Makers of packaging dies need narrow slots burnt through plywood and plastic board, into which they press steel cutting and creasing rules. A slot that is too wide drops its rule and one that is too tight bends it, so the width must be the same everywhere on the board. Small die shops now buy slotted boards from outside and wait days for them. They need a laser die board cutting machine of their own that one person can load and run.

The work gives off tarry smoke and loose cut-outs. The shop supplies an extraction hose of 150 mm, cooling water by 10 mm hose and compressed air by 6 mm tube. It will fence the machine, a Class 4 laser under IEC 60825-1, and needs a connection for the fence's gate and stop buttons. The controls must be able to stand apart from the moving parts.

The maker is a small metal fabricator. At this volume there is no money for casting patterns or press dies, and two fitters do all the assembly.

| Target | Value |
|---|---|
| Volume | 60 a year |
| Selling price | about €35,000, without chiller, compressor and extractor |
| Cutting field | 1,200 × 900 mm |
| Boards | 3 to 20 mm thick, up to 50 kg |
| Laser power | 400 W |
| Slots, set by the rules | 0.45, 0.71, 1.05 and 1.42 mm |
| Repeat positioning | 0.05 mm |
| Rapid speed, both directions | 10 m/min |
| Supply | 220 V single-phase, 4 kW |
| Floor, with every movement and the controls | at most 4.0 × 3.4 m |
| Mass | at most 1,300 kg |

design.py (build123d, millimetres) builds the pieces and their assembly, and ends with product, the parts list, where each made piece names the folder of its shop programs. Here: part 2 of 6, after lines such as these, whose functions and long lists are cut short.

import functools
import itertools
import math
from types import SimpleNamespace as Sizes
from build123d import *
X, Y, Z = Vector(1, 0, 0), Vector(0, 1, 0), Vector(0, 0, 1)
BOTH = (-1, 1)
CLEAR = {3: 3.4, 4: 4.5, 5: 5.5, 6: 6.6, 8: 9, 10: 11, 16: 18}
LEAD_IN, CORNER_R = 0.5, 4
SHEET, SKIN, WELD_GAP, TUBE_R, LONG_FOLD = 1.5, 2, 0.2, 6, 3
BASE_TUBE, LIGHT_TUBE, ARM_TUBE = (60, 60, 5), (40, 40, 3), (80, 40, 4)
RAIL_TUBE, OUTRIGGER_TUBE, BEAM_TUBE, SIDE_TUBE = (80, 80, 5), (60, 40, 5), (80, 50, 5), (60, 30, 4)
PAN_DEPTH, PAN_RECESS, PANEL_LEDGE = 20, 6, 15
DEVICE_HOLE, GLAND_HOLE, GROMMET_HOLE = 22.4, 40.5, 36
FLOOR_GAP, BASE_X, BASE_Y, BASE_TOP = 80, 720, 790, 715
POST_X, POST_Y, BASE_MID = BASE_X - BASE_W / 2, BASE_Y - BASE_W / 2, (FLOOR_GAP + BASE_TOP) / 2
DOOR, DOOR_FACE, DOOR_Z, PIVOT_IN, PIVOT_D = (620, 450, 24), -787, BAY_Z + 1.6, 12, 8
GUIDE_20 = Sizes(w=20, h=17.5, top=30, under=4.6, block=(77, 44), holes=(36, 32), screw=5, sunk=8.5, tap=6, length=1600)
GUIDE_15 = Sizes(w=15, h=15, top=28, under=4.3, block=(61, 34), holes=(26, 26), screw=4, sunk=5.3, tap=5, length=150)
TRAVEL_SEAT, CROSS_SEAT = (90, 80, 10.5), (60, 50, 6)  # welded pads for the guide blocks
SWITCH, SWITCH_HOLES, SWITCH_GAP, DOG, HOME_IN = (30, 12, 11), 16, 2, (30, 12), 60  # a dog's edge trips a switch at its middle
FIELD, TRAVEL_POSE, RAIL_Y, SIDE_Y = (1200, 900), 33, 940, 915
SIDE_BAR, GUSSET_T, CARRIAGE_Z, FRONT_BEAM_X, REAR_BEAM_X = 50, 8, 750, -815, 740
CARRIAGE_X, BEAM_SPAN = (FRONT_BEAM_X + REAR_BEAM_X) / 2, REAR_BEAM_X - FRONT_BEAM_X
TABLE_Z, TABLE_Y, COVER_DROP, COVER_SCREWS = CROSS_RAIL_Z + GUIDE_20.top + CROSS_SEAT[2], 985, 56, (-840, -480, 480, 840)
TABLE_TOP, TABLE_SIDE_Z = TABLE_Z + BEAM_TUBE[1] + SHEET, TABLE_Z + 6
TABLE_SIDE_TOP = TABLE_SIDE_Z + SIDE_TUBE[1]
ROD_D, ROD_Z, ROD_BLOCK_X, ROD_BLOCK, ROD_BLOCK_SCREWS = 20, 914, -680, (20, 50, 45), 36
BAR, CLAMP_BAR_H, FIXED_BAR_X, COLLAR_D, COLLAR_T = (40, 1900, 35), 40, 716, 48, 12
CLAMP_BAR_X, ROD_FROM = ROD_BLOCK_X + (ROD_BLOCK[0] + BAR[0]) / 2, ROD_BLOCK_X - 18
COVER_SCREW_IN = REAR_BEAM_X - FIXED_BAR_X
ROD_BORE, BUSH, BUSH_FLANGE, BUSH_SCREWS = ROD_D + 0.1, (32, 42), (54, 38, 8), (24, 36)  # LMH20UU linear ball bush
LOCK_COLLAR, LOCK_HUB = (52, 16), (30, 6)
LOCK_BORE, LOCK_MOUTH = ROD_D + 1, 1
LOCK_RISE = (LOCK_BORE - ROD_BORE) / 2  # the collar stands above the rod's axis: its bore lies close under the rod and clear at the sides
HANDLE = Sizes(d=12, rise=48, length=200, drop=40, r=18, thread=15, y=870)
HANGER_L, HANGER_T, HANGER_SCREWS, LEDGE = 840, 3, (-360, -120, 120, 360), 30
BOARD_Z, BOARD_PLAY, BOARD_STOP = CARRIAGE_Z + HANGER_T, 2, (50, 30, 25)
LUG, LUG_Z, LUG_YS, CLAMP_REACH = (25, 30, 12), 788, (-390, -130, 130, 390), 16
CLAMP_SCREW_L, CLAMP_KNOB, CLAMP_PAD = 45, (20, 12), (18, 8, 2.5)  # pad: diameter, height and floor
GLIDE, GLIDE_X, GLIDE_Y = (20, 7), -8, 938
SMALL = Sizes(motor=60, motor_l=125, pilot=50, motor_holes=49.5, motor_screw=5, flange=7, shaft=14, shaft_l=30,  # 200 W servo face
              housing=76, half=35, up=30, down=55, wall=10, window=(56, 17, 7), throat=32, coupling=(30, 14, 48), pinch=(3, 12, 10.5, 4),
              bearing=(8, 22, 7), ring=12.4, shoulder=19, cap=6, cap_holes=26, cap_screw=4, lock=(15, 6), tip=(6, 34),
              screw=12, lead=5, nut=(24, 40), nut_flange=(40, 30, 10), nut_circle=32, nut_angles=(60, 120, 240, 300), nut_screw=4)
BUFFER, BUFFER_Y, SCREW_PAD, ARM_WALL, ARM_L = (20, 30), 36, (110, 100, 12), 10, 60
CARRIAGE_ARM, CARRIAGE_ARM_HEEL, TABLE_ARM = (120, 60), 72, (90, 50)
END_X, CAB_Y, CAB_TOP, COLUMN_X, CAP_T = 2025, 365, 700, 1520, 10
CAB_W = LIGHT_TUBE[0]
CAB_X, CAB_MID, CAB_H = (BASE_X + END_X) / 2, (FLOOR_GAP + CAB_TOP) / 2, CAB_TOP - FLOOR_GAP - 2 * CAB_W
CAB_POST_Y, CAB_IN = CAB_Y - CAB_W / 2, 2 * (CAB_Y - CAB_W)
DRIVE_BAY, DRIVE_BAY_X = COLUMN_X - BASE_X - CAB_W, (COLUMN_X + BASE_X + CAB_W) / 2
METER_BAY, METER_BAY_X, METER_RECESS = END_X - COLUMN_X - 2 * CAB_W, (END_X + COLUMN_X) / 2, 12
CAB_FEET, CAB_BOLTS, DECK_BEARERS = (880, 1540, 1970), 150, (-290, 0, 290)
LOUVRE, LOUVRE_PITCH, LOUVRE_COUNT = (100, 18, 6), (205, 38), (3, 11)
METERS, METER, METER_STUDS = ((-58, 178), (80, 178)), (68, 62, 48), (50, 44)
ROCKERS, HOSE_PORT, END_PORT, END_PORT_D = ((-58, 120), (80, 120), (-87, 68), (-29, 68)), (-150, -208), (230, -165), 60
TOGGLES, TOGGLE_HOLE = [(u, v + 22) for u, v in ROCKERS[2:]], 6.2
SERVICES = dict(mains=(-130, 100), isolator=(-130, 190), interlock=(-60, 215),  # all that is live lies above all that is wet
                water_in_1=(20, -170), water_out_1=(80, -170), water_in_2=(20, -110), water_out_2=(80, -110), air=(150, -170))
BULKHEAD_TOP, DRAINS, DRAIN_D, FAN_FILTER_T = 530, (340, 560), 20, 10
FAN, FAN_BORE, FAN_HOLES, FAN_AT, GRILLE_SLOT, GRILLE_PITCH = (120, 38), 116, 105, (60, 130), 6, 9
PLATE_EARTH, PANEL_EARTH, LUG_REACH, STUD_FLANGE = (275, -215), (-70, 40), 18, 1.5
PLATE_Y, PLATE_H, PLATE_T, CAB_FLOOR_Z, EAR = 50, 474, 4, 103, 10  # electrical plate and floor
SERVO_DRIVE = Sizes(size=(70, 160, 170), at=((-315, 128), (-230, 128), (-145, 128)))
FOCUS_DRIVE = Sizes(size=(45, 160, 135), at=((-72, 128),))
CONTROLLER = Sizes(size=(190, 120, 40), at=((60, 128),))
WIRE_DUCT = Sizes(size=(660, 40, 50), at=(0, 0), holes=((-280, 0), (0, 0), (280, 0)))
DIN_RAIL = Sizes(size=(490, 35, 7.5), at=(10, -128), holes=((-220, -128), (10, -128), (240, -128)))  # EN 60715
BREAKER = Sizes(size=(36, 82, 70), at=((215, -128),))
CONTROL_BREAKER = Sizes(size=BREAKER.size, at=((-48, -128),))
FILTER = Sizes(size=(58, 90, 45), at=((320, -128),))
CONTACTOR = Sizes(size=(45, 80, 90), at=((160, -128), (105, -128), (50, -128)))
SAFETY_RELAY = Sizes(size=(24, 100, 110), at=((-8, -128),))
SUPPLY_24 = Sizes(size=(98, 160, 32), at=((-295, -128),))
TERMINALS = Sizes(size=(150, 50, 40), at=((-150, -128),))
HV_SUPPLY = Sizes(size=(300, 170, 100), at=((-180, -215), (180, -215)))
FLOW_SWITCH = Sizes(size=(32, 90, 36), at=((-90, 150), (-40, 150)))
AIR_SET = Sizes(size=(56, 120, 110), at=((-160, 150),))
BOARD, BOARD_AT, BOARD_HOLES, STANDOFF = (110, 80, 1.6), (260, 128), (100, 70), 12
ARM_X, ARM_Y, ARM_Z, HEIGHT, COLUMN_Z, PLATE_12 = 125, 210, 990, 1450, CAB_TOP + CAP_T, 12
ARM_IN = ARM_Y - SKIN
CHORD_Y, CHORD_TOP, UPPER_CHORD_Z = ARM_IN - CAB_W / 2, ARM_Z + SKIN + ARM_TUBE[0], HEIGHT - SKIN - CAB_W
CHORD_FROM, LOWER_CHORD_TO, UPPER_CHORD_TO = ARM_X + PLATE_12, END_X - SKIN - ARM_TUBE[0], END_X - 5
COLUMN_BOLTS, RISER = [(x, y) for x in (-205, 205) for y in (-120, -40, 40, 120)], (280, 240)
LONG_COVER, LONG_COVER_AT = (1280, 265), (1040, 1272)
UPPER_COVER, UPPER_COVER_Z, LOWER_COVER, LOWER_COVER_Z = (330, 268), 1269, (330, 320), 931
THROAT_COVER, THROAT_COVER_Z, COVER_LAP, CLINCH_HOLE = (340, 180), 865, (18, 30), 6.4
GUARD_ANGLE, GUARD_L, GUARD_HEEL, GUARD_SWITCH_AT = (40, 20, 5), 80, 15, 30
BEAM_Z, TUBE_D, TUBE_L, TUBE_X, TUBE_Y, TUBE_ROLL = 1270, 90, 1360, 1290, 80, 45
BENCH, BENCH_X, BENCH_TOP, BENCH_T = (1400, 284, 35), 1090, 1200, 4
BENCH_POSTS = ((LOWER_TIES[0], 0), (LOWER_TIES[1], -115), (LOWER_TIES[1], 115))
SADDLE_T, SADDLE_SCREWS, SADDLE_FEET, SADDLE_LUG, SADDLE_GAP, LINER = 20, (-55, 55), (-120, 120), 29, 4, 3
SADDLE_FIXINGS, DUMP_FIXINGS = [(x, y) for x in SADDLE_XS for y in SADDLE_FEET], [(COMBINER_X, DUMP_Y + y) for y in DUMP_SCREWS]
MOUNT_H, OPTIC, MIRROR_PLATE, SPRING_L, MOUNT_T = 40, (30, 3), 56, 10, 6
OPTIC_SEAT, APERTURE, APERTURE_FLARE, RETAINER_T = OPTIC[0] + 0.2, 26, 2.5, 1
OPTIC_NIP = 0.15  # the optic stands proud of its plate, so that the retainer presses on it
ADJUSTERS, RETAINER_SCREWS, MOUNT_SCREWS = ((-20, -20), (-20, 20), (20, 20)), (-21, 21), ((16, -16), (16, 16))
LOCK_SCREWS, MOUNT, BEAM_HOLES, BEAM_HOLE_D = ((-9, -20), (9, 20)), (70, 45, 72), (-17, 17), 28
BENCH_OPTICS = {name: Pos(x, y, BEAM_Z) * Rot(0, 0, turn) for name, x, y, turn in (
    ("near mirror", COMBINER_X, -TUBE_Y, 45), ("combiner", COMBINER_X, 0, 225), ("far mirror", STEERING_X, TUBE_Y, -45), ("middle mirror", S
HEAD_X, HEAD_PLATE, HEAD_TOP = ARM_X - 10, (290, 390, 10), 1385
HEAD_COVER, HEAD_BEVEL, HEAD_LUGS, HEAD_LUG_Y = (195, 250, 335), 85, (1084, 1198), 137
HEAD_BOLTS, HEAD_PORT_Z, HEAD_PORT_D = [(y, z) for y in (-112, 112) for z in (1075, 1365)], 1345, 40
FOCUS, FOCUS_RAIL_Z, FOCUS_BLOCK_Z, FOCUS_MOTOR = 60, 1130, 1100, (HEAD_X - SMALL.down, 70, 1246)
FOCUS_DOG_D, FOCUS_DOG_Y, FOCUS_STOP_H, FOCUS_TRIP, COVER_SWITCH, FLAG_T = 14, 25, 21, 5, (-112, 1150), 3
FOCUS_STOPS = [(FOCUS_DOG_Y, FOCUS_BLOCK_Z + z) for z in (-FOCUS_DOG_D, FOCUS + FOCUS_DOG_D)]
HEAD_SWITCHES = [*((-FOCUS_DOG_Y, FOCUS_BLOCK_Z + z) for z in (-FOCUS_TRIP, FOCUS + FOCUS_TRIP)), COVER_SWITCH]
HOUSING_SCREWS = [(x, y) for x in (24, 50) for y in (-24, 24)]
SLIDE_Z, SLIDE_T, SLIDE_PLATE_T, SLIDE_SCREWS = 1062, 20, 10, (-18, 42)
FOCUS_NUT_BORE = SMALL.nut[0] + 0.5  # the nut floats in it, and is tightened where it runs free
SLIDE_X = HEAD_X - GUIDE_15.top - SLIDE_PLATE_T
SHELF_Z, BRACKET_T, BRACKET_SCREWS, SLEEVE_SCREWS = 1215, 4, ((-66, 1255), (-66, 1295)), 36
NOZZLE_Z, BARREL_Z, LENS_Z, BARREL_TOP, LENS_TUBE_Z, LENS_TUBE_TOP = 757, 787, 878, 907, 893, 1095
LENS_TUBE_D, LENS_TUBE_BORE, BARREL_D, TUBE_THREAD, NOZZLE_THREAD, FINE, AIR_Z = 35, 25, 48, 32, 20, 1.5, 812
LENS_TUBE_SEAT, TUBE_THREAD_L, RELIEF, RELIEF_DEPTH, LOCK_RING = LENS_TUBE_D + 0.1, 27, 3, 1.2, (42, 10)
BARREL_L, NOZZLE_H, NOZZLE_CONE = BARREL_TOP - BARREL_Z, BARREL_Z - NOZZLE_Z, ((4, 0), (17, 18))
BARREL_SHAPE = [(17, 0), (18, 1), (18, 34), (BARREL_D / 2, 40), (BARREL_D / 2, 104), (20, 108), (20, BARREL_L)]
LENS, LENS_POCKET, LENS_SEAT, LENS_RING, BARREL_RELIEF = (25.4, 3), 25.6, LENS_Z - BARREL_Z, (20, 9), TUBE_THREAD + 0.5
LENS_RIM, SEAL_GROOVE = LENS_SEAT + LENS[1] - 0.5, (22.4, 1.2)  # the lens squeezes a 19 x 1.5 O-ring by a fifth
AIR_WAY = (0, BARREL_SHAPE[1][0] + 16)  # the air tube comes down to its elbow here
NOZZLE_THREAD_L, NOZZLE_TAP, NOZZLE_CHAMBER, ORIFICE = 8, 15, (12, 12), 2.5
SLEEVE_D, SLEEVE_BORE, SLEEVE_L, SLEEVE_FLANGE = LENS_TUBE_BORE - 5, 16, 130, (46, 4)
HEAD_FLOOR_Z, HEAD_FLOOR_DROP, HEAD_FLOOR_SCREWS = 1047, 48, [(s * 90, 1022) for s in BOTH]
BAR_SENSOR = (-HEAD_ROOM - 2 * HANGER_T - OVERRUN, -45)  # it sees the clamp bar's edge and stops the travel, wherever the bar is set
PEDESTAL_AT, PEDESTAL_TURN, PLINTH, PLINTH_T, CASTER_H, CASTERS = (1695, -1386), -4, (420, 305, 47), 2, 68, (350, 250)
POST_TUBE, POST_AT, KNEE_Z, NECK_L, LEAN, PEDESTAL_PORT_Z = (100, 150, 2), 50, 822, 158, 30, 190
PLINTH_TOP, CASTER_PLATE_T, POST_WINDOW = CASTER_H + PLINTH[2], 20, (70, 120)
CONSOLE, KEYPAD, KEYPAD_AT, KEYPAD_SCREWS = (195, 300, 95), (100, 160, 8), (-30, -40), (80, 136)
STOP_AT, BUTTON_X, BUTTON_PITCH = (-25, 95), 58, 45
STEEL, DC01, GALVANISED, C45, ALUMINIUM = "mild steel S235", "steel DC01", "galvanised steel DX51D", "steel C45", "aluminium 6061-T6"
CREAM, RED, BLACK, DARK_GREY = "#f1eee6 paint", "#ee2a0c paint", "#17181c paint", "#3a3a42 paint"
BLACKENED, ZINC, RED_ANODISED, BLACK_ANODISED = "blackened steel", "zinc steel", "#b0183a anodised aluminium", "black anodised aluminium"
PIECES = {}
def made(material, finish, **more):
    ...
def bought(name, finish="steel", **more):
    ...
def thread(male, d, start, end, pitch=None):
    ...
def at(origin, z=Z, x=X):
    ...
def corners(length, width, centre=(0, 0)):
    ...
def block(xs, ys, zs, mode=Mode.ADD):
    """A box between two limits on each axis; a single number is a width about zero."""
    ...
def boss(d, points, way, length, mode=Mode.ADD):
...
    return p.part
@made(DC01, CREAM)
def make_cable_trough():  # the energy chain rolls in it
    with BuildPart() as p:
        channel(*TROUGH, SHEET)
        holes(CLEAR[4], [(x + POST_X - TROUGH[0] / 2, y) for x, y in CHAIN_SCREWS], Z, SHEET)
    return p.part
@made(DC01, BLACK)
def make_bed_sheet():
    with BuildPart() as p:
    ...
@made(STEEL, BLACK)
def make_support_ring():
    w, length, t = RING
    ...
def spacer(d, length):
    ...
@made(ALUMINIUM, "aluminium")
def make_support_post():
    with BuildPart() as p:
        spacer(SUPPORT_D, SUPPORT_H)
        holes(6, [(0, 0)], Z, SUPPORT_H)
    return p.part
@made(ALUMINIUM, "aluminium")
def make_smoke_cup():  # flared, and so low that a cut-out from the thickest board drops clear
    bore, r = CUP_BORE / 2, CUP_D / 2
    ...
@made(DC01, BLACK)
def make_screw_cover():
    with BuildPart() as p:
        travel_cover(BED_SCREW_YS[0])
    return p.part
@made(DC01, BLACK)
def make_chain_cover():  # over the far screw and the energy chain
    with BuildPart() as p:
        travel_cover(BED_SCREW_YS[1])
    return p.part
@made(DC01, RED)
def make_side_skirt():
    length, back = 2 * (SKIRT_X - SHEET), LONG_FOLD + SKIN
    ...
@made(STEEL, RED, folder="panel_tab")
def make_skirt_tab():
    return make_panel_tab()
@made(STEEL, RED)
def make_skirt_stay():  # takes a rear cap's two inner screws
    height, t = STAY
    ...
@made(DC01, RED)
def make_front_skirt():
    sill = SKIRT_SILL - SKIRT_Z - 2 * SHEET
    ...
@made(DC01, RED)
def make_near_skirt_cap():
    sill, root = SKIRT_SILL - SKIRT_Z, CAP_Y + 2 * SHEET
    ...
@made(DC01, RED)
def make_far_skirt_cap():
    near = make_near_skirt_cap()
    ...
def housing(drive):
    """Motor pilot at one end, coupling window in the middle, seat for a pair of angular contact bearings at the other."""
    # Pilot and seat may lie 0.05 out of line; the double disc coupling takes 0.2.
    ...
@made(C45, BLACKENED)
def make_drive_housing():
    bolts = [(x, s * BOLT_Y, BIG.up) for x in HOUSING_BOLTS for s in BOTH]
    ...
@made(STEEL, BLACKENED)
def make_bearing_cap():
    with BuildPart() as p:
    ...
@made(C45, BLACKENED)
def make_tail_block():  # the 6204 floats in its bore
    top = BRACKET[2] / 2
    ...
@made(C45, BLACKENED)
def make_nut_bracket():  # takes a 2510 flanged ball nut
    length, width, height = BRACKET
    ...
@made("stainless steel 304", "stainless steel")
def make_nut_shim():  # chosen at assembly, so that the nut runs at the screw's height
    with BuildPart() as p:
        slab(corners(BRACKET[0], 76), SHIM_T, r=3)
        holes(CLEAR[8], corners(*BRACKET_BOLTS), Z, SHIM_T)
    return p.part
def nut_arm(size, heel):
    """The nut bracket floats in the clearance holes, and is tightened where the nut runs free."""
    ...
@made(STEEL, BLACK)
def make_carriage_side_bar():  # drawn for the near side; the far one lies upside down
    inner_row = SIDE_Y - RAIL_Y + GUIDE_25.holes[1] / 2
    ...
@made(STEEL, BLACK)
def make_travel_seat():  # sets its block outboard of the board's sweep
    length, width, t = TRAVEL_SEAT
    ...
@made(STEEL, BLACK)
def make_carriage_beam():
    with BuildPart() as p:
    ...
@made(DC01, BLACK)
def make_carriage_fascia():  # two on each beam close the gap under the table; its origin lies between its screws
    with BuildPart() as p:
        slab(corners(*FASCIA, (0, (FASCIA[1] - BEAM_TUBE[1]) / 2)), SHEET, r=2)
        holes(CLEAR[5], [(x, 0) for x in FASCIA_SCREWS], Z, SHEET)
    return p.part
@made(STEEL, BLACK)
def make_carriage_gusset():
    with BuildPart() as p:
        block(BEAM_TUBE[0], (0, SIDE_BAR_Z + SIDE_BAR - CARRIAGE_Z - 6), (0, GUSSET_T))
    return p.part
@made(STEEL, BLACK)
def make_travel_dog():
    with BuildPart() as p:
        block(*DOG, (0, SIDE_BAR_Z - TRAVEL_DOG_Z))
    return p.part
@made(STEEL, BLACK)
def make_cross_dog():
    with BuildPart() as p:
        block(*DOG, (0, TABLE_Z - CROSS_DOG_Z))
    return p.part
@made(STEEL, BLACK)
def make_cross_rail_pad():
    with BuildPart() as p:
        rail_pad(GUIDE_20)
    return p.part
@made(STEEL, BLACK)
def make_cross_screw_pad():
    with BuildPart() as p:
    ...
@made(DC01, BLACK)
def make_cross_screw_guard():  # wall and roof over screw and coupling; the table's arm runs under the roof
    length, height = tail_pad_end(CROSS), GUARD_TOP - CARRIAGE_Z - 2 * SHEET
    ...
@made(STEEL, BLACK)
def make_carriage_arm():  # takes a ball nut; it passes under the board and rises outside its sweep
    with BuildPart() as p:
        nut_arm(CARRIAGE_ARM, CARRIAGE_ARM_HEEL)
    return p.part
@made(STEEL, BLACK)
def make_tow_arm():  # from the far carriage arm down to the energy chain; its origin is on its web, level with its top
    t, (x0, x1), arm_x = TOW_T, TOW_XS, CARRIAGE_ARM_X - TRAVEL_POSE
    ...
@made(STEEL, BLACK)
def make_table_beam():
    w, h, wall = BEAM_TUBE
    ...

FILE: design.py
@made(STEEL, BLACK)
def make_cross_seat():
    with BuildPart() as p:
        block(*CROSS_SEAT[:2], (0, CROSS_SEAT[2]))
        holes(CLEAR[5], corners(*GUIDE_20.holes), Z, CROSS_SEAT[2])
    return p.part


@made(STEEL, BLACK)
def make_table_side():
    with BuildPart() as p:
        tube(SIDE_TUBE, BEAM_SPAN - BEAM_TUBE[0])
        holes(4, [(ROD_BLOCK_X - CARRIAGE_X, s * ROD_BLOCK_SCREWS / 2, SIDE_TUBE[1] / 2) for s in BOTH], -Z, SIDE_TUBE[2])
    return p.part


@made(STEEL, BLACK)
def make_table_arm():
    with BuildPart() as p:
        nut_arm(TABLE_ARM, SCREW_PAD[1] / 2)
    return p.part


@made(DC01, BLACK)
def make_beam_cover():
    back = LONG_FOLD + SHEET
    length, width = 2 * (TABLE_Y - back), BEAM_TUBE[0] - LONG_FOLD
    with BuildPart() as p:
        block(length, width, (0, SHEET))
        flange(edge((0, -width / 2, 0), -Y), length, -90, COVER_DROP - back, SHEET, 2 * (LONG_FOLD - WELD_GAP), LONG_FOLD)
        for s in BOTH:
            flange(edge((s * length / 2, 0, 0), X * s), width, -90, COVER_DROP - back, SHEET, 2 * (LONG_FOLD - WELD_GAP), LONG_FOLD)
        holes(CLEAR[5], [(x, COVER_SCREW_IN) for x in COVER_SCREWS], Z, SHEET)
    return p.part


ROD_L = FIXED_BAR_X - BAR[0] / 2 - ROD_FROM


@made("hardened shaft steel", "chrome")
def make_clamp_rod():
    with BuildPart() as p:
        boss(ROD_D, [(0, 0, 0)], X, ROD_L)
        chamfer(p.faces().sort_by(Axis.X)[0].edges(), LEAD_IN)  # this end is pushed through lock collar and ball bush
        blind_taps(8, [(ROD_L, 0, 0)], -X, 18)
    return p.part


@made(ALUMINIUM, "aluminium")
def make_rod_block():
    length, width, height = ROD_BLOCK
    with BuildPart() as p:
        block(length, width, (0, height))
        seat(ROD_BORE, (length / 2, 0, ROD_Z - TABLE_SIDE_TOP), -X, length)
        holes(CLEAR[4], [(0, s * ROD_BLOCK_SCREWS / 2) for s in BOTH], Z, height)
    return p.part


@made(ALUMINIUM, "aluminium")
def make_fixed_bar():
    w, length, h = BAR
    with BuildPart() as p:
        block(w, length, (0, h))
        holes(CLEAR[5], [(0, y) for y in COVER_SCREWS], Z, h)
        holes(CLEAR[8], [(-w / 2, s * SIDE_Y, ROD_Z - TABLE_TOP) for s in BOTH], X, w)
        blind_taps(6, [(0, y, h) for y in HANGER_SCREWS], -Z, 15)
    return p.part


@made(ALUMINIUM, "aluminium")
def make_clamp_bar():  # each end takes an LMH20UU bush
    (w, length, _), h = BAR, CLAMP_BAR_H
    with BuildPart() as p:
        block(w, length, h)
        holes(BUSH[0], [(-w / 2, s * SIDE_Y, 0) for s in BOTH], X, w)
        blind_taps(5, [(w / 2, *q) for s in BOTH for q in corners(*BUSH_SCREWS[::-1], (s * SIDE_Y, 0))], -X, 13)
        blind_taps(6, [(GLIDE_X, s * GLIDE_Y, -h / 2) for s in BOTH], Z, 12)
        blind_taps(6, [(0, y, -h / 2) for y in HANGER_SCREWS], Z, 15)
        blind_taps(HANDLE.d, [(0, HANDLE.y, h / 2)], -Z, HANDLE.thread + 4)
    return p.part


@made(STEEL, BLACK, threads=[thread(True, HANDLE.d, (0, 0, -HANDLE.thread), (0, 0, HANDLE.thread))])
def make_bar_handle():
    with BuildPart() as p:
        with BuildLine(Plane.XZ) as line:
            FilletPolyline((0, -HANDLE.thread), (0, HANDLE.rise), (HANDLE.length, HANDLE.rise), (HANDLE.length, HANDLE.rise - HANDLE.drop), radius=HANDLE.r)
        with BuildSketch(Plane.XY.offset(-HANDLE.thread)) as rod:
            Circle(HANDLE.d / 2)
        sweep(rod.sketch, line.line)
    return p.part


@made("brass C360", "nickel")
def make_lock_collar():  # screwed to the clamp bar through the bush's flange; its thumb screw pinches the rod against the bore, so the bush's balls take none of that force
    bore, (d, t), (hub, proud) = LOCK_BORE / 2, LOCK_COLLAR, LOCK_HUB
    with BuildPart() as p:
        turned([(bore, 0), (d / 2, 0), (d / 2, t - LEAD_IN), (d / 2 - LEAD_IN, t), (hub / 2, t), (hub / 2, t + proud),
                (bore + LOCK_MOUTH, t + proud), (bore, t + proud - LOCK_MOUTH)])
        holes(CLEAR[5], corners(*BUSH_SCREWS, (-LOCK_RISE, 0)), Z, t)
        holes(8, [(0, 0, t / 2)], X, d / 2)
    return p.part


@made("brass C360", "nickel")
def make_stop_collar():
    bore, r = ROD_BORE / 2, COLLAR_D / 2
    with BuildPart() as p:
        turned([(bore, 0), (r - 1, 0), (r, 1), (r, COLLAR_T - 1), (r - 1, COLLAR_T), (bore, COLLAR_T)])
        holes(6, [(0, 0, COLLAR_T / 2)], X, r)
    return p.part


def hanger(flange_z):
    """A Z of sheet: a flange screwed to its bar, then down, and inward as the ledge on which the board lies."""
    t = HANGER_T
    block((-14, BAR[0] / 2), HANGER_L, (0, t))
    wall = flange(edge((BAR[0] / 2, 0, 0), X), HANGER_L, -90, flange_z - CARRIAGE_Z - 3 * t, t)
    flange(wall, HANGER_L, 90, LEDGE - t, t)
    holes(CLEAR[6], [(0, y) for y in HANGER_SCREWS], Z, t)


@made(STEEL, BLACK)
def make_fixed_hanger():
    with BuildPart() as p:
        hanger(TABLE_TOP + BAR[2])
    return p.part


@made(STEEL, BLACK)
def make_sliding_hanger():
    with BuildPart() as p:
        hanger(ROD_Z - CLAMP_BAR_H / 2 - HANGER_T)
    return p.part


@made(STEEL, BLACK)
def make_clamp_lug():
    with BuildPart() as p:
        block((-CLAMP_REACH, LUG[0] - CLAMP_REACH), LUG[1], (0, LUG[2]))
        holes(8, [(0, 0)], Z, LUG[2])
    return p.part


@made(STEEL, BLACK)
def make_board_stop():  # one at each end of the fixed hanger: no board wider than the field lies down between them
    with BuildPart() as p:
        angle(*BOARD_STOP[:2], HANGER_T, BOARD_STOP[2], (-BOARD_STOP[2] / 2, 0, 0))
    return p.part


# ---------------------------------------------------------------- Power cabinet

def cabinet_sill(side):
    mitred_tube(LIGHT_TUBE, END_X - BASE_X)
    holes(CLEAR[16], [(-side * (x - CAB_X), 0, -CAB_W / 2) for x in CAB_FEET], Z, LIGHT_TUBE[2])


@made(STEEL, CREAM)
def make_near_cabinet_sill():
    with BuildPart() as p:
        cabinet_sill(-1)
    return p.part


@made(STEEL, CREAM)
def make_far_cabinet_sill():
    with BuildPart() as p:
        cabinet_sill(1)
    return p.part


@made(STEEL, CREAM)
def make_cabinet_header():
    with BuildPart() as p:
        mitred_tube(LIGHT_TUBE, END_X - BASE_X)
    return p.part


@made(STEEL, CREAM)
def make_cabinet_end_rail():
    with BuildPart() as p:
        mitred_tube(LIGHT_TUBE, 2 * CAB_Y)
    return p.part


@made(STEEL, CREAM)
def make_cabinet_cross_member():
    with BuildPart() as p:
        tube(LIGHT_TUBE, CAB_IN)
    return p.part


@made(STEEL, CREAM)
def make_cabinet_post():
    with BuildPart() as p:
        tube(LIGHT_TUBE, CAB_H, Plane.XY)
    return p.part


@made(STEEL, CREAM)
def make_cabinet_front_post():
    with BuildPart() as p:
        tube(LIGHT_TUBE, CAB_H, Plane.XY)
        for side, d in ((-1, CLEAR[10]), (1, 18)):  # the bolt's head passes the inner wall
            holes(d, [(side * CAB_W / 2, 0, BASE_MID - CAB_MID + s * CAB_BOLTS) for s in BOTH], X * -side, LIGHT_TUBE[2])
    return p.part


@made(STEEL, CREAM)
def make_supply_floor():
    with BuildPart() as p:
        block(DRIVE_BAY, CAB_IN, (-PLATE_T, 0))
        holes(4, ear_holes(HV_SUPPLY), -Z, PLATE_T)
    return p.part


@made(STEEL, CREAM)
def make_service_floor():
    with BuildPart() as p:
        block(METER_BAY, CAB_IN, (-PLATE_T, 0))
        holes(4, ear_holes(FLOW_SWITCH, AIR_SET), -Z, PLATE_T)
        holes(DRAIN_D, corners(*DRAINS), -Z, PLATE_T)
    return p.part


@made(DC01, CREAM)
def make_bulkhead():  # parts the water from the supplies and drives; cables and air pass over its folded edge
    height = BULKHEAD_TOP - CAB_FLOOR_Z - 2 * SHEET
    with BuildPart() as p:
        block(CAB_IN - 1, (0, height), (0, SHEET))
        flange(edge((0, height, 0), Y), CAB_IN - 1, 90, 15, SHEET)
    return p.part


@made(STEEL, CREAM)
def make_cabinet_cap():
    with BuildPart() as p:
        slab(corners(END_X - COLUMN_X, 2 * CAB_Y), CAP_T, r=3)
        window(corners(*RISER), CAP_T, r=20)
        holes(10, COLUMN_BOLTS, Z, CAP_T)
    return p.part


@made(DC01, DARK_GREY)
def make_deck_plate():
    with BuildPart() as p:
        panel((DRIVE_BAY, CAB_IN), SKIN)
    return p.part


@made(DC01, BLACK)
def make_louvred_panel():
    length, w, h = LOUVRE
    with BuildPart() as hood:
        slab([(-w / 2, 0), (w / 2, 0), (-w / 2, h)], length, Plane.YZ.offset(-length / 2))
        slab([(-length / 2, 0), (length / 2, 0), (length / 2 - h, h), (h - length / 2, h)], w, Plane.XZ.offset(-w / 2), mode=Mode.INTERSECT)
    with BuildPart() as p:
        panel((DRIVE_BAY, CAB_H), SKIN, r=0)
        with Locations((0, 0, SKIN)), GridLocations(*LOUVRE_PITCH, *LOUVRE_COUNT):
            add(hood.part)
        with GridLocations(*LOUVRE_PITCH, *LOUVRE_COUNT):
            add(hood.part, mode=Mode.SUBTRACT)
    return p.part


@made(DC01, CREAM)
def make_meter_panel():
    def behind(points):
        return [(-u, v) for u, v in points]
    with BuildPart() as p:
        pan(METER_BAY, CAB_H, PAN_DEPTH)
        holes(METER[2] + 1, behind(METERS), Z, SHEET)
        holes(CLEAR[3], [q for c in behind(METERS) for q in corners(*METER_STUDS, c)], Z, SHEET)
        holes(GLAND_HOLE, behind([HOSE_PORT]), Z, SHEET)
        holes(TOGGLE_HOLE, behind(TOGGLES), Z, SHEET)
        for c in behind(ROCKERS):
            window(corners(28.2, 13.2, c), SHEET, r=0)
    return p.part


@made(DC01, "#0c2426 paint")
def make_end_panel():
    with BuildPart() as p:
        panel((CAB_IN, CAB_H), SKIN)
        holes(END_PORT_D, [END_PORT], Z, SKIN)
    return p.part


@made(DC01, CREAM)
def make_service_panel():
    with BuildPart() as p:
        panel((METER_BAY, CAB_H), SKIN)
        holes(DEVICE_HOLE, list(SERVICES.values()), Z, SKIN)
        holes(5, [PANEL_EARTH], Z, SKIN)  # M5 clinch stud
        holes(CLEAR[4], corners(FAN_HOLES, FAN_HOLES, FAN_AT), Z, SKIN)  # 120 mm fan
        for v in range(-5 * GRILLE_PITCH, 6 * GRILLE_PITCH, GRILLE_PITCH):
            window(corners(round(2 * math.sqrt((FAN_BORE / 2) ** 2 - v ** 2)), GRILLE_SLOT, (FAN_AT[0], FAN_AT[1] + v)), SKIN, r=2)
    return p.part


PLATE_UNITS, RAIL_UNITS = (SERVO_DRIVE, FOCUS_DRIVE, CONTROLLER, FILTER, SUPPLY_24), (BREAKER, CONTROL_BREAKER, CONTACTOR, SAFETY_RELAY, TERMINALS)


@made(STEEL, ZINC)
def make_electrical_plate():
    with BuildPart() as p:
        panel((DRIVE_BAY, PLATE_H), PLATE_T)
        holes(4, [*ear_holes(*PLATE_UNITS), *WIRE_DUCT.holes, *DIN_RAIL.holes], Z, PLATE_T)
        holes(5, [PLATE_EARTH], Z, PLATE_T)  # M5 clinch stud
        holes(4.2, corners(*BOARD_HOLES, BOARD_AT), Z, PLATE_T)  # M3 clinch standoffs
    return p.part


@made("FR4", "green")
def make_interface_board():  # isolates the flow, air and safety relay signals, and switches brake and air valve
    with BuildPart() as p:
        block(*BOARD[:2], (0, BOARD[2]))
        holes(3.2, corners(*BOARD_HOLES), Z, BOARD[2])
    return p.part


# ---------------------------------------------------------------- Column and arm

@made(STEEL, CREAM)
def make_column_foot():
    with BuildPart() as p:
        block(END_X - COLUMN_X - 2 * SKIN, 2 * ARM_IN, (0, PLATE_12))
        window(corners(*RISER), PLATE_12, r=20)
        holes(CLEAR[10], COLUMN_BOLTS, Z, PLATE_12)
    return p.part


def upright(height):
    tube(ARM_TUBE, height, Plane.XY.offset(height / 2))


@made(STEEL, CREAM)
def make_column_front_post():
    with BuildPart() as p:
        upright(ARM_Z + SKIN - COLUMN_Z - PLATE_12)
    return p.part


@made(STEEL, CREAM)
def make_column_rear_post():
    with BuildPart() as p:
        upright(UPPER_CHORD_Z - COLUMN_Z - PLATE_12)
    return p.part


@made(STEEL, CREAM)
def make_arm_strut():
    with BuildPart() as p:
        upright(UPPER_CHORD_Z - CHORD_TOP)
    return p.part


@made(STEEL, CREAM)
def make_lower_chord():
    with BuildPart() as p:
        tube(ARM_TUBE, LOWER_CHORD_TO - CHORD_FROM)
    return p.part


@made(STEEL, CREAM)
def make_upper_chord():
    with BuildPart() as p:
        tube(LIGHT_TUBE, UPPER_CHORD_TO - CHORD_FROM)
    return p.part


@made(STEEL, CREAM)
def make_arm_tie():
    with BuildPart() as p:
        tube(LIGHT_TUBE, 2 * (ARM_IN - CAB_W))
    return p.part


def about_beam(points):
    """(y, z) on the machine, as seen on a plate whose origin is the beam."""
    return [(y, z - BEAM_Z) for y, z in points]


@made(STEEL, CREAM)
def make_nose_plate():
    with BuildPart() as p:
        block(2 * ARM_IN, (ARM_Z + SKIN - BEAM_Z, HEIGHT - SKIN - BEAM_Z), (0, PLATE_12))
        holes(HEAD_PORT_D, about_beam([(0, BEAM_Z), (0, HEAD_PORT_Z)]), Z, PLATE_12)
        holes(8, about_beam(HEAD_BOLTS), Z, PLATE_12)
    return p.part


@made(DC01, CREAM)
def make_arm_side_skin():
    outline = [(ARM_X, ARM_Z), (COLUMN_X, ARM_Z), (COLUMN_X, COLUMN_Z), (END_X, COLUMN_Z), (END_X, HEIGHT), (ARM_X, HEIGHT)]
    with BuildPart() as p:
        slab([(x - LONG_COVER_AT[0], z - LONG_COVER_AT[1]) for x, z in outline], SKIN, r=SKIN)
        hatch(LONG_COVER, Plane.XY)
    return p.part


@made(DC01, CREAM)
def make_arm_top_skin():  # its origin is the arm's upper rear edge
    with BuildPart() as p:
        block((ARM_X - END_X, -2 * SKIN), 2 * ARM_IN, (-SKIN, 0))
        flange(edge((-2 * SKIN, 0, -SKIN), X), 2 * ARM_IN, -90, HEIGHT - COLUMN_Z - 2 * SKIN, SKIN)
        for size, z in ((UPPER_COVER, UPPER_COVER_Z), (LOWER_COVER, LOWER_COVER_Z)):
            hatch(size, Plane((-SKIN, 0, z - HEIGHT), x_dir=Y, z_dir=X))
    return p.part


@made(DC01, CREAM)
def make_arm_belly_skin():  # its origin is the corner of the throat
    with BuildPart() as p:
        block((ARM_X - COLUMN_X, -SKIN), 2 * ARM_IN, (0, SKIN))
        flange(edge((-SKIN, 0, 0), X), 2 * ARM_IN, -90, ARM_Z - COLUMN_Z - SKIN, SKIN)
        hatch(THROAT_COVER, Plane((0, 0, THROAT_COVER_Z - ARM_Z), x_dir=Y, z_dir=X))
    return p.part


@made(DC01, BLACK)
def make_long_cover():
    with BuildPart() as p:
        panel(LONG_COVER, gap=0)
    return p.part


@made(DC01, BLACK)
def make_upper_rear_cover():
    with BuildPart() as p:
        panel(UPPER_COVER, gap=0)
    return p.part


@made(DC01, BLACK)
def make_lower_rear_cover():
    with BuildPart() as p:
        panel(LOWER_COVER, gap=0)
    return p.part


@made(DC01, CREAM)
def make_throat_cover():
    with BuildPart() as p:
        panel(THROAT_COVER, gap=0)
    return p.part


@made(STEEL, CREAM)
def make_guard_bracket():  # holds a guard switch behind a cover
    with BuildPart() as p:
        angle(*GUARD_ANGLE, GUARD_L, (-GUARD_L / 2, 0, 0))
        holes(3, [(s * SWITCH_HOLES / 2, GUARD_SWITCH_AT) for s in BOTH], Z, GUARD_ANGLE[2])
    return p.part


# ---------------------------------------------------------------- Optical bench

BENCH_POST_H = BENCH_TOP - BENCH_T - CHORD_TOP


@made(STEEL, CREAM)
def make_bench_post():
    with BuildPart() as p:
        boss(22, [(0, 0)], Z, BENCH_POST_H)
        blind_taps(6, [(0, 0, BENCH_POST_H)], -Z, 15)
    return p.part


@made(STEEL, BLACK)
def make_optical_bed():
    length, width, height = BENCH
    def local(points):
        return [(x - BENCH_X, y) for x, y in points]
    with BuildPart() as p:
        block(length, width - 4 * BENCH_T, (-BENCH_T, 0))
        for s in BOTH:
            flange(edge((0, s * (width / 2 - 2 * BENCH_T), -BENCH_T), Y * s), length, -90, height - 2 * BENCH_T, BENCH_T)
        holes(CLEAR[6], local([*BENCH_POSTS, *SADDLE_FIXINGS, *DUMP_FIXINGS]), -Z, BENCH_T)
        holes(4, local(tuple((mount * Pos(*q)).position)[:2] for mount in BENCH_OPTICS.values() for q in MOUNT_SCREWS), -Z, BENCH_T)
    return p.part


SADDLE_BORE = TUBE_D + 2 * LINER


@made("acetal (POM)", "white plastic")
def make_tube_saddle():  # two open seats
    with BuildPart() as p:
        block(BENCH[1], (BENCH_TOP - BEAM_Z, -SADDLE_GAP / 2), SADDLE_T)
        holes(SADDLE_BORE, [(s * TUBE_Y, 0, -SADDLE_T / 2) for s in BOTH], Z, SADDLE_T)
        blind_taps(5, [(s * TUBE_Y + x, -SADDLE_GAP / 2, 0) for s in BOTH for x in SADDLE_SCREWS], -Y, 18)
        blind_taps(6, [(x, BENCH_TOP - BEAM_Z, 0) for x in SADDLE_FEET], Y, 18)
    return p.part


@made("acetal (POM)", "white plastic")
def make_saddle_cap():  # gap and liner take tubes 2 over or under size
    width, mouth = BENCH[1] - 2 * TUBE_Y, [(0, 0, -SADDLE_T / 2)]
    with BuildPart() as p:
        block(width, (0, SADDLE_LUG), SADDLE_T)
        boss(SADDLE_BORE + 16, mouth, Z, SADDLE_T)
        block(width, (-width, SADDLE_GAP / 2), SADDLE_T, Mode.SUBTRACT)
        holes(SADDLE_BORE, mouth, Z, SADDLE_T)
        holes(CLEAR[5], [(x, 0, 0) for x in SADDLE_SCREWS], Y, SADDLE_LUG)
    return p.part


MOUNT_BACK, RISER_H = -(2 * MOUNT_T + SPRING_L), BEAM_Z - MOUNT_H - BENCH_TOP


@made(ALUMINIUM, BLACK_ANODISED)
def make_mirror_riser():
    with BuildPart() as p:
        block((MOUNT_BACK, MOUNT_BACK + MOUNT[1]), MIRROR_PLATE, (-RISER_H, 0))
        holes(CLEAR[4], MOUNT_SCREWS, -Z, RISER_H)
    return p.part


@made(ALUMINIUM, BLACK_ANODISED)
def make_mirror_frame():  # its origin is the middle of the optic's face
    with BuildPart() as p:
        angle(*MOUNT[:2], MOUNT_T, MOUNT[2], (MOUNT_BACK, -MOUNT[2] / 2, -MOUNT_H), x=Z, z=Y)
        holes(CLEAR[4], on_x(MOUNT_BACK, ADJUSTERS), X, MOUNT_T)
        holes(4, on_x(MOUNT_BACK, LOCK_SCREWS), X, MOUNT_T)
        holes(BEAM_HOLE_D, [(MOUNT_BACK, y, 0) for y in BEAM_HOLES], X, MOUNT_T)  # at the combiner, the far beam comes in by one and the waste leaves by the other
        holes(CLEAR[4], on_z(-MOUNT_H, MOUNT_SCREWS), Z, MOUNT_T)
    return p.part

@made(ALUMINIUM, BLACK_ANODISED)
def make_mirror_plate():
    with BuildPart() as p:
        slab(corners(MIRROR_PLATE, MIRROR_PLATE), MOUNT_T - OPTIC_NIP, Plane.XY.offset(-MOUNT_T), r=CORNER_R)
        holes(OPTIC_SEAT, [(0, 0)], -Z, OPTIC[1])
        seat(APERTURE, (0, 0, -MOUNT_T), Z, MOUNT_T, APERTURE_FLARE)
        holes(4, ADJUSTERS, -Z, MOUNT_T)
        holes(3, [(0, v) for v in RETAINER_SCREWS], -Z, MOUNT_T)
    return p.part


@made("stainless steel 304", "stainless steel")
def make_mirror_retainer():
    with BuildPart() as p:
        slab(corners(32, 52), RETAINER_T, r=10)
        holes(APERTURE, [(0, 0)], Z, RETAINER_T)
        holes(CLEAR[3], [(0, v) for v in RETAINER_SCREWS], Z, RETAINER_T)
    return p.part


MIRROR_SPRING = Sizes(wire=0.8, outer=6.4, coils=6, free=14)


@made("spring steel", "steel")
def make_mirror_spring():
    with BuildPart() as p:
        boss(MIRROR_SPRING.outer, [(0, 0)], Z, SPRING_L)
        holes(MIRROR_SPRING.outer - 2 * MIRROR_SPRING.wire, [(0, 0)], Z, SPRING_L)
    return p.part


# ---------------------------------------------------------------- Head

@made(C45, BLACKENED)
def make_focus_dog():  # one trips the limit switches, the other runs between the stops
    length = GUIDE_15.top - SWITCH[2] - SWITCH_GAP
    with BuildPart() as p:
        boss(FOCUS_DOG_D, [(0, 0)], Z, length)
        holes(6, [(0, 0)], Z, length)
    return p.part


@made(C45, BLACKENED)
def make_focus_stop():
    with BuildPart() as p:
        boss(FOCUS_DOG_D, [(0, 0)], Z, FOCUS_STOP_H)
        holes(CLEAR[6], [(0, 0)], Z, FOCUS_STOP_H)
    return p.part


@made(STEEL, RED)
def make_cover_flag():  # the cover switch senses it
    with BuildPart() as p:
        block(30, (0, 24), (0, FLAG_T))
    return p.part


@made(STEEL, RED)
def make_head_plate():
    w, h, t = HEAD_PLATE
    with BuildPart() as p:
        slab(corners(w, h, (0, HEAD_TOP - h / 2 - BEAM_Z)), t, r=4)
        holes(HEAD_PORT_D, about_beam([(0, BEAM_Z), (0, HEAD_PORT_Z)]), Z, t)
        holes(CLEAR[8], about_beam(HEAD_BOLTS), Z, t)
        holes(4, about_beam([(0, FOCUS_RAIL_Z + z) for z in rail_holes(GUIDE_15)]), Z, t)
        holes(6, about_beam(FOCUS_STOPS), Z, t)
        holes(3, about_beam([(y, z + s * SWITCH_HOLES / 2) for y, z in HEAD_SWITCHES for s in BOTH]), Z, t)
        holes(6, about_beam(BRACKET_SCREWS), Z, t)
        holes(5, about_beam([(s * HEAD_LUG_Y, z) for z in HEAD_LUGS for s in BOTH]), Z, t)
        holes(5, about_beam(HEAD_FLOOR_SCREWS), Z, t)
        countersinks(6, on_z(t, about_beam([(FOCUS_MOTOR[1] + y, FOCUS_MOTOR[2] - x) for x, y in HOUSING_SCREWS])), -Z, t)
    return p.part


@made(DC01, RED)
def make_head_cover():  # its face lies on Z = 0, with Y upward from the lower edge
    depth, w, h = HEAD_COVER
    t, inner = SHEET, w - 4 * SHEET
    back = 2 * t * math.tan(math.radians(22.5))  # what a 45 degree bend takes from each outside leg
    knee = h - HEAD_BEVEL - back
    with BuildPart() as p:
        block(inner, (0, knee), (0, t))
        bevel = flange(edge((0, knee, 0), Y), inner, 45, HEAD_BEVEL * math.sqrt(2) - 2 * back, t, wider=2 * (t - WELD_GAP))
        flange(bevel, inner + 2 * (t - WELD_GAP), 45, depth - HEAD_BEVEL - back, t)
        cheek = [(0, 0), (depth - 2 * t, 0), (depth - 2 * t, h), (HEAD_BEVEL - 2 * t, h), (0, h - HEAD_BEVEL + 2 * t)]
        for s in BOTH:
            side = bend(edge((s * inner / 2, knee / 2, 0), X * s), knee, 90, t)
            slab([(u, s * (v - knee / 2)) for u, v in cheek], t, side)
    return p.part


@made(STEEL, RED)
def make_cover_lug():
    with BuildPart() as p:
        angle(20, 20, 3, 30, (-15, 0, 0))
        holes(CLEAR[5], [(0, HEAD_LUG_Y - HEAD_COVER[1] / 2)], Z, 3)
    return p.part


@made(DC01, BLACK)
def make_head_floor():  # shuts the head cover against smoke; its origin is on the beam
    depth, width, _ = HEAD_COVER
    with BuildPart() as p:
        block((HEAD_X - depth, HEAD_X - 2 * SHEET), width, (0, SHEET))
        flange(edge((HEAD_X - 2 * SHEET, 0, 0), X), width, -90, HEAD_FLOOR_DROP - SHEET, SHEET)
        holes(LENS_TUBE_D + 5, [(0, 0)], Z, SHEET)
        holes(9, [AIR_WAY], Z, SHEET)
        holes(12.5, [BAR_SENSOR], Z, SHEET)
        holes(CLEAR[5], [(HEAD_X, y, z - HEAD_FLOOR_Z) for y, z in HEAD_FLOOR_SCREWS], -X, SHEET)
    return p.part


@made(ALUMINIUM, BLACK_ANODISED)
def make_focus_housing():
    with BuildPart() as p:
        housing(SMALL)
        blind_taps(6, on_z(-SMALL.down, HOUSING_SCREWS), Z, 13)
    return p.part


@made(STEEL, BLACKENED)
def make_focus_bearing_cap():
    with BuildPart() as p:
        slab(corners(40, 40), SMALL.cap, r=5)
        holes(SMALL.shoulder, [(0, 0)], Z, SMALL.cap)
        holes(CLEAR[4], corners(SMALL.cap_holes, SMALL.cap_holes), Z, SMALL.cap)
    return p.part


@made(ALUMINIUM, BLACK_ANODISED)
def make_focus_slide_plate():  # its origin is the middle of the guide block
    low = SLIDE_Z - FOCUS_BLOCK_Z
    with BuildPart() as p:
        slab([(-33, low), (54, low), (54, low + SLIDE_T), (33, low + 28), (33, 24), (-33, 24)], SLIDE_PLATE_T, r=2)
        holes(CLEAR[6], [(s * FOCUS_DOG_Y, 0) for s in BOTH], Z, SLIDE_PLATE_T)
        holes(CLEAR[4], corners(*GUIDE_15.holes), Z, SLIDE_PLATE_T)
        countersinks(5, [(y, low + SLIDE_T / 2, SLIDE_PLATE_T) for y in SLIDE_SCREWS], -Z, SLIDE_PLATE_T)
    return p.part


FOCUS_ARM = [(-28, -28), (SLIDE_X, -28), (SLIDE_X, 94), (38, 94), (-28, 28)]


@made(ALUMINIUM, BLACK_ANODISED)
def make_focus_arm():  # holds the lens tube and a 1205 flanged ball nut
    x, y = FOCUS_MOTOR[:2]
    with BuildPart() as p:
        slab(FOCUS_ARM, SLIDE_T, r=CORNER_R)
        seat(LENS_TUBE_SEAT, (0, 0, SLIDE_T), -Z, SLIDE_T)
        holes(FOCUS_NUT_BORE, [(x, y)], Z, SLIDE_T)
        holes(CLEAR[6], [AIR_WAY], Z, SLIDE_T)
        blind_taps(4, [(x + u, y + v, SLIDE_T) for u, v in nut_holes(SMALL)], -Z, 12)
        blind_taps(5, [(SLIDE_X, v, SLIDE_T / 2) for v in SLIDE_SCREWS], -X, 12)
        for way in (-X, -Y):
            holes(6, [(0, 0, SLIDE_T / 2)], way, 28)
    return p.part


@made(STEEL, BLACK)
def make_mirror_bracket():  # carries the bend mirror and the beam sleeve; its origin is the mirror's middle
    t = BRACKET_T
    low, back = SHELF_Z + t - BEAM_Z, HEAD_X - 2 * t
    with BuildPart() as p:
        slab([(-45, low), (30, low), (60, -30), (back, -30), (back, 40), (-5, 40), (-45, 0)], t, Plane.XZ.offset(MOUNT_H))
        flange(edge((back, -MOUNT_H, 5), X, -Y), 70, 90, 32, t)
        flange(edge((-7.5, -MOUNT_H, low), -Z, -Y), 75, -90, 62, t)
        holes(CLEAR[6], on_x(HEAD_X, about_beam(BRACKET_SCREWS)), -X, t)
        holes(4, [(HEAD_MIRROR * Pos(*q, -MOUNT_H)).position - Z * BEAM_Z for q in MOUNT_SCREWS], -Y, t)
        holes(SLEEVE_D + 0.4, [(0, 0, SHELF_Z - BEAM_Z)], -Z, t)
        holes(4, [(s * SLEEVE_SCREWS / 2, 0, SHELF_Z - BEAM_Z) for s in BOTH], -Z, t)
    return p.part


HEAD_MIRROR = at((0, 0, BEAM_Z), Y, X - Z)


@made(ALUMINIUM, BLACK_ANODISED)
def make_beam_sleeve():  # dips into the lens tube and keeps smoke off the optics
    bore, r, rim, t = SLEEVE_BORE / 2, SLEEVE_D / 2, SLEEVE_FLANGE[0] / 2, SLEEVE_FLANGE[1]
    with BuildPart() as p:
        turned([(bore, -SLEEVE_L), (r - 1, -SLEEVE_L), (r, 1 - SLEEVE_L), (r, 0), (rim, 0), (rim, t), (bore, t)])
        holes(CLEAR[4], [(s * SLEEVE_SCREWS / 2, 0) for s in BOTH], Z, t)
    return p.part


@made(ALUMINIUM, RED_ANODISED, threads=[thread(True, TUBE_THREAD, (0, 0, 0), (0, 0, TUBE_THREAD_L), FINE)])
def make_lens_tube():
    bore, r, top, crest, neck = LENS_TUBE_BORE / 2, LENS_TUBE_D / 2, LENS_TUBE_TOP - LENS_TUBE_Z, TUBE_THREAD / 2, TUBE_THREAD / 2 - RELIEF_DEPTH
    with BuildPart() as p:
        turned([(bore, 0), (crest - 1, 0), (crest, 1), (crest, TUBE_THREAD_L), (neck, TUBE_THREAD_L), (neck, TUBE_THREAD_L + RELIEF),
                (r, TUBE_THREAD_L + RELIEF), (r, top - 1), (r - 1, top), (bore, top)])
    return p.part


@made(ALUMINIUM, BLACK_ANODISED, threads=[thread(False, TUBE_THREAD, (0, 0, 0), (0, 0, LOCK_RING[1]), FINE)])
def make_barrel_lock_ring():
    with BuildPart() as p:
        spacer(*LOCK_RING)
        holes(TUBE_THREAD, [(0, 0)], Z, LOCK_RING[1])
    return p.part


@made(ALUMINIUM, RED_ANODISED, threads=[thread(False, TUBE_THREAD, (0, 0, BARREL_L), (0, 0, LENS_RIM + RELIEF), FINE), thread(False, NOZZLE_THREAD, (0, 0, 0), (0, 0, NOZZLE_TAP), FINE)])
def make_lens_barrel():
    ledge, bore, groove, floor = LENS_RIM, (NOZZLE_THREAD - FINE) / 2, SEAL_GROOVE[0] / 2, LENS_SEAT - SEAL_GROOVE[1]
    inside = [(TUBE_THREAD / 2, BARREL_L), (TUBE_THREAD / 2, ledge + RELIEF), (BARREL_RELIEF / 2, ledge + RELIEF), (BARREL_RELIEF / 2, ledge),
              (LENS_POCKET / 2, ledge), (LENS_POCKET / 2, LENS_SEAT), (groove, LENS_SEAT), (groove, floor), (bore, floor),
              (bore, NOZZLE_TAP), (NOZZLE_THREAD / 2, NOZZLE_TAP), (NOZZLE_THREAD / 2, 0)]
    with BuildPart() as p:
        turned(BARREL_SHAPE + inside)
        holes(5, [(0, 0, AIR_Z - BARREL_Z)], Y, BARREL_D / 2)
    return p.part


@made(ALUMINIUM, BLACK_ANODISED, threads=[thread(True, TUBE_THREAD, (0, 0, 0), (0, 0, LENS_RING[1]), FINE)])
def make_lens_ring():  # presses the lens onto its seat; two holes take a pin spanner
    bore, r, top = LENS_RING[0] / 2, TUBE_THREAD / 2, LENS_RING[1]
    with BuildPart() as p:
        turned([(bore, 0), (r - 1, 0), (r, 1), (r, top), (bore, top)])
        holes(2.5, [(s * 12.5, 0, top) for s in BOTH], -Z, 3)
    return p.part


@made("brass C360", "nickel", threads=[thread(True, NOZZLE_THREAD, (0, 0, NOZZLE_H + RELIEF), (0, 0, NOZZLE_H + RELIEF + NOZZLE_THREAD_L), FINE)])
def make_nozzle():
    crest, neck, top = NOZZLE_THREAD / 2, NOZZLE_THREAD / 2 - RELIEF_DEPTH, NOZZLE_H + RELIEF + NOZZLE_THREAD_L
    chamber, floor = NOZZLE_CHAMBER[0] / 2, NOZZLE_CHAMBER[1]
    point = (chamber - ORIFICE / 2) / math.tan(math.radians(59))
    with BuildPart() as p:
        turned([(ORIFICE / 2, 0), *NOZZLE_CONE, (NOZZLE_CONE[1][0], NOZZLE_H), (neck, NOZZLE_H), (neck, NOZZLE_H + RELIEF), (crest, NOZZLE_H + RELIEF),
                (crest, top - 1), (crest - 1, top), (chamber, top), (chamber, floor), (ORIFICE / 2, floor - point)])
    return p.part


# ---------------------------------------------------------------- Pedestal

@made(DC01, CREAM)
def make_pedestal_base():
    with BuildPart() as p:
        pan(*PLINTH, PLINTH_T)
        window(corners(*POST_WINDOW, (POST_AT, 0)), PLINTH_T, r=10)
    return p.part


@made(STEEL, CREAM)
def make_caster_plate():  # takes the casters, and keeps the pedestal's weight low
    with BuildPart() as p:
        slab(corners(PLINTH[0] - 2 * PLINTH_T, PLINTH[1] - 2 * PLINTH_T), CASTER_PLATE_T, r=10)
        window(corners(*POST_WINDOW, (POST_AT, 0)), CASTER_PLATE_T, r=10)
        holes(10, corners(*CASTERS), Z, CASTER_PLATE_T)
    return p.part


def knee_cut(z, lean, keep):
    split(bisect_by=Plane((0, 0, z), z_dir=Z.rotate(Axis.Y, lean)), keep=keep)


@made(STEEL, CREAM)
def make_pedestal_post():
    height = KNEE_Z - PLINTH_TOP
    with BuildPart() as p:
        tube(POST_TUBE, height + 40, Plane.XY.offset(height / 2 + 20))
        knee_cut(height, -LEAN / 2, Keep.BOTTOM)
        holes(GLAND_HOLE, [(0, POST_TUBE[1] / 2, PEDESTAL_PORT_Z - PLINTH_TOP)], -Y, POST_TUBE[2])
    return p.part


@made(STEEL, CREAM)
def make_pedestal_neck():
    with BuildPart() as p:
        tube(POST_TUBE, NECK_L + 40, Plane.XY.offset(NECK_L / 2 - 20))
        knee_cut(0, LEAN / 2, Keep.TOP)
    return p.part


@made(DC01, CREAM)
def make_console_box():
    with BuildPart() as p:
        pan(*CONSOLE)
        window(corners(*POST_WINDOW), SHEET, r=10)
    return p.part


CONSOLE_MOUTH = (CONSOLE[0] - 2 * SHEET, CONSOLE[1] - 2 * SHEET)
BUTTONS = [(BUTTON_X, k * BUTTON_PITCH) for k in range(-2, 3)]


@made(DC01, BLACK)
def make_console_face():
    with BuildPart() as p:
        panel(CONSOLE_MOUTH, gap=0.5)
        holes(DEVICE_HOLE, [STOP_AT, *BUTTONS], Z, SHEET)  # 22 mm panel devices
        holes(CLEAR[3], corners(*KEYPAD_SCREWS, KEYPAD_AT), Z, SHEET)
        window(corners(30, 50, KEYPAD_AT), SHEET)
    return p.part


# ---------------------------------------------------------------- Bought: fasteners

CAP_HEAD, KEY = {3: 5.5, 4: 7, 5: 8.5, 6: 10, 8: 13, 10: 16}, {3: 2.5, 4: 3, 5: 4, 6: 5, 8: 6, 10: 8}
SMALL_KEY = {3: 2, 4: 2.5, 5: 3, 6: 4, 8: 5}
STANDARDS = {"Cap": "ISO4762", "Button": "ISO7380", "Sunk": "ISO10642", "Set": "ISO4026"}


def hexagon(across, z, height, mode=Mode.ADD):
    with BuildSketch(Plane.XY.offset(z)) as face:
        RegularPolygon(across / 2, 6, major_radius=False)
    extrude(face.sketch, height, mode=mode)


@functools.cache
def screw(kind, d, length):
    """Gives the function that makes a socket screw of that kind and size."""
    @functools.cache
    def make():
        r = d / 2
        head, key, top = {
            "Cap": ([(r, 0), (CAP_HEAD[d] / 2, 0), (CAP_HEAD[d] / 2, 0.9 * d), (0.45 * CAP_HEAD[d], d)], KEY[d], d),
            "Button": ([(r, 0), (0.95 * d, 0), (0.95 * d, 0.08 * d), (0.86 * d, 0.22 * d), (0.4 * d, 0.55 * d)], SMALL_KEY.get(d), 0.55 * d),
            "Sunk": ([(r, -0.62 * d), (1.12 * d, 0)], SMALL_KEY.get(d), 0),
            "Set": ([(r, 0)], r, 0)}[kind]
        tip = min(0.12 * d, 0.6)
        with BuildPart() as p:
            turned([(0, -length), (r - tip, -length), (r, tip - length), *head, (0, top)])
            hexagon(key, top, -(0.35 if kind == "Button" else 0.55) * d, Mode.SUBTRACT)
        return p.part
    make.piece = f"{kind} screw M{d}x{length}"
    PIECES[make.piece] = {"bought": f"{STANDARDS[kind]} M{d}x{length}", "finish": ZINC}
    return make


def nut(d, across, height):
    hexagon(across, 0, height)
    holes(d, [(0, 0)], Z, height)


def ring(bore, d, width, start=(0, 0, 0), way=Z):
    boss(d, [start], way, width)
    holes(bore, [start], way, width)


@bought("ISO4032 M16", ZINC)
def make_foot_nut():
    with BuildPart() as p:
        nut(16, 24, 14.8)
    return p.part


def nylon_nut(d, across, height, top):
    nut(d, across, height)
    turned([(d / 2, height), (0.47 * across, height), (0.4 * across, top), (d / 2, top)])


@bought("ISO7040 M10", ZINC)
def make_frame_nut():
    with BuildPart() as p:
        nylon_nut(10, 16, 8.4, 11.4)
    return p.part

@bought("ISO10511 M4", ZINC)
def make_fan_nut():
    with BuildPart() as p:
        nylon_nut(4, 7, 3.2, 5)
    return p.part


@bought("ISO4032 M3", ZINC)
def make_meter_nut():
    with BuildPart() as p:
        nut(3, 5.5, 2.4)
    return p.part


@bought("STUD M5x16", ZINC)
def make_earth_stud():
    with BuildPart() as p:
        turned([(0, 0), (2.5, 0), (2.5, 15.4), (1.9, 16), (0, 16)])
    return p.part


@bought("earthing weld stud M5 x 12, flange 11", "steel", grams=3, threads=[thread(True, 5, (0, 0, 0), (0, 0, 12))])
def make_earth_weld_stud():
    with BuildPart() as p:
        turned([(0, -STUD_FLANGE), (5.5, -STUD_FLANGE), (5.5, 0), (2.5, 0), (2.5, 11.4), (1.9, 12), (0, 12)])
    return p.part


@bought("toothed lock washer DIN 6798 M5", ZINC, grams=0.2)
def make_toothed_washer():
    with BuildPart() as p:
        ring(5.3, 10, 0.6)
        with PolarLocations(4.8, 10):
            Box(2, 1.2, 2, mode=Mode.SUBTRACT)
    return p.part


@bought("earth ring lug M5 for 4 mm2", "brass", grams=2)
def make_earth_lug():
    with BuildPart() as p:
        ring(5.3, 10, 1)
        block((4, 10), 4, (0, 1))
        boss(5, [(9, 0, 2.4)], X, LUG_REACH - 9)
    return p.part


@bought("ISO4032 M5", ZINC)
def make_earth_nut():
    with BuildPart() as p:
        nut(5, 8, 4.7)
    return p.part


@bought("panel nut M22 x 1.5", ZINC, grams=8, threads=[thread(False, 22, (0, 0, 0), (0, 0, 6), FINE)])
def make_panel_nut():
    with BuildPart() as p:
        nut(22, 27, 6)
    return p.part


@bought("conduit lock nut M40 x 1.5", "black plastic", grams=10, threads=[thread(False, 40, (0, 0, 0), (0, 0, 7), FINE)])
def make_gland_nut():
    with BuildPart() as p:
        nut(40, 50, 7)
    return p.part


@bought("CLINCH M5", ZINC)
def make_clinch_nut():
    with BuildPart() as p:
        turned([(2.5, -0.9), (CLINCH_HOLE / 2, -0.9), (CLINCH_HOLE / 2, 0), (4.35, 0), (4.35, 2), (2.5, 2)])
    return p.part


@bought(f"STANDOFF M3x{STANDOFF}", ZINC)
def make_standoff():
    with BuildPart() as p:
        ring(3, 4.2, STANDOFF)
    return p.part


@bought("slotted pin ISO 8752 8 x 16", grams=4)
def make_door_pivot():  # 8.6 across when free; drawn at its hole's size and without its slot
    with BuildPart() as p:
        spacer(PIVOT_D, 16)
        holes(5.2, [(0, 0)], Z, 16)
    return p.part


@bought("NYLON M8", "white plastic")
def make_door_washer():
    with BuildPart() as p:
        ring(8.4, 16, 1.6)
    return p.part


THUMB_L, WEDGE_T = 20, 2.5


@bought("wedge lock washer pair M6, 13.5 x 2.5", ZINC, grams=2)
def make_wedge_washer():
    with BuildPart() as p:
        ring(6.5, 13.5, WEDGE_T)
    return p.part


@bought(f"flat knurled thumb screw DIN 653 M8 x {THUMB_L} with brass tip", "stainless steel", grams=40, threads=[thread(True, 8, (0, 0, 0), (0, 0, -THUMB_L))])
def make_thumb_screw():
    with BuildPart() as p:
        turned([(0, -THUMB_L), (3.4, -THUMB_L), (4, 0.6 - THUMB_L), (4, 0), (14.5, 0), (15, 0.5), (15, 5.5), (14.5, 6), (0, 6)])
    return p.part


@bought(f"knurled clamp screw M8 x {CLAMP_SCREW_L} with ball end", ZINC, grams=42, threads=[thread(True, 8, (0, 0, 0), (0, 0, 7 - CLAMP_SCREW_L))])
def make_clamp_screw():
    (d, h), tip = CLAMP_KNOB, -CLAMP_SCREW_L
    with BuildPart() as p:
        turned([(0, tip), (1.5, tip), (3, tip + 1.5), (3, tip + 3), (2.3, tip + 3.7), (2.3, tip + 6), (4, tip + 7), (4, 0), (d / 2, 0), (d / 2, h - 1), (d / 2 - 1, h), (0, h)])
    return p.part
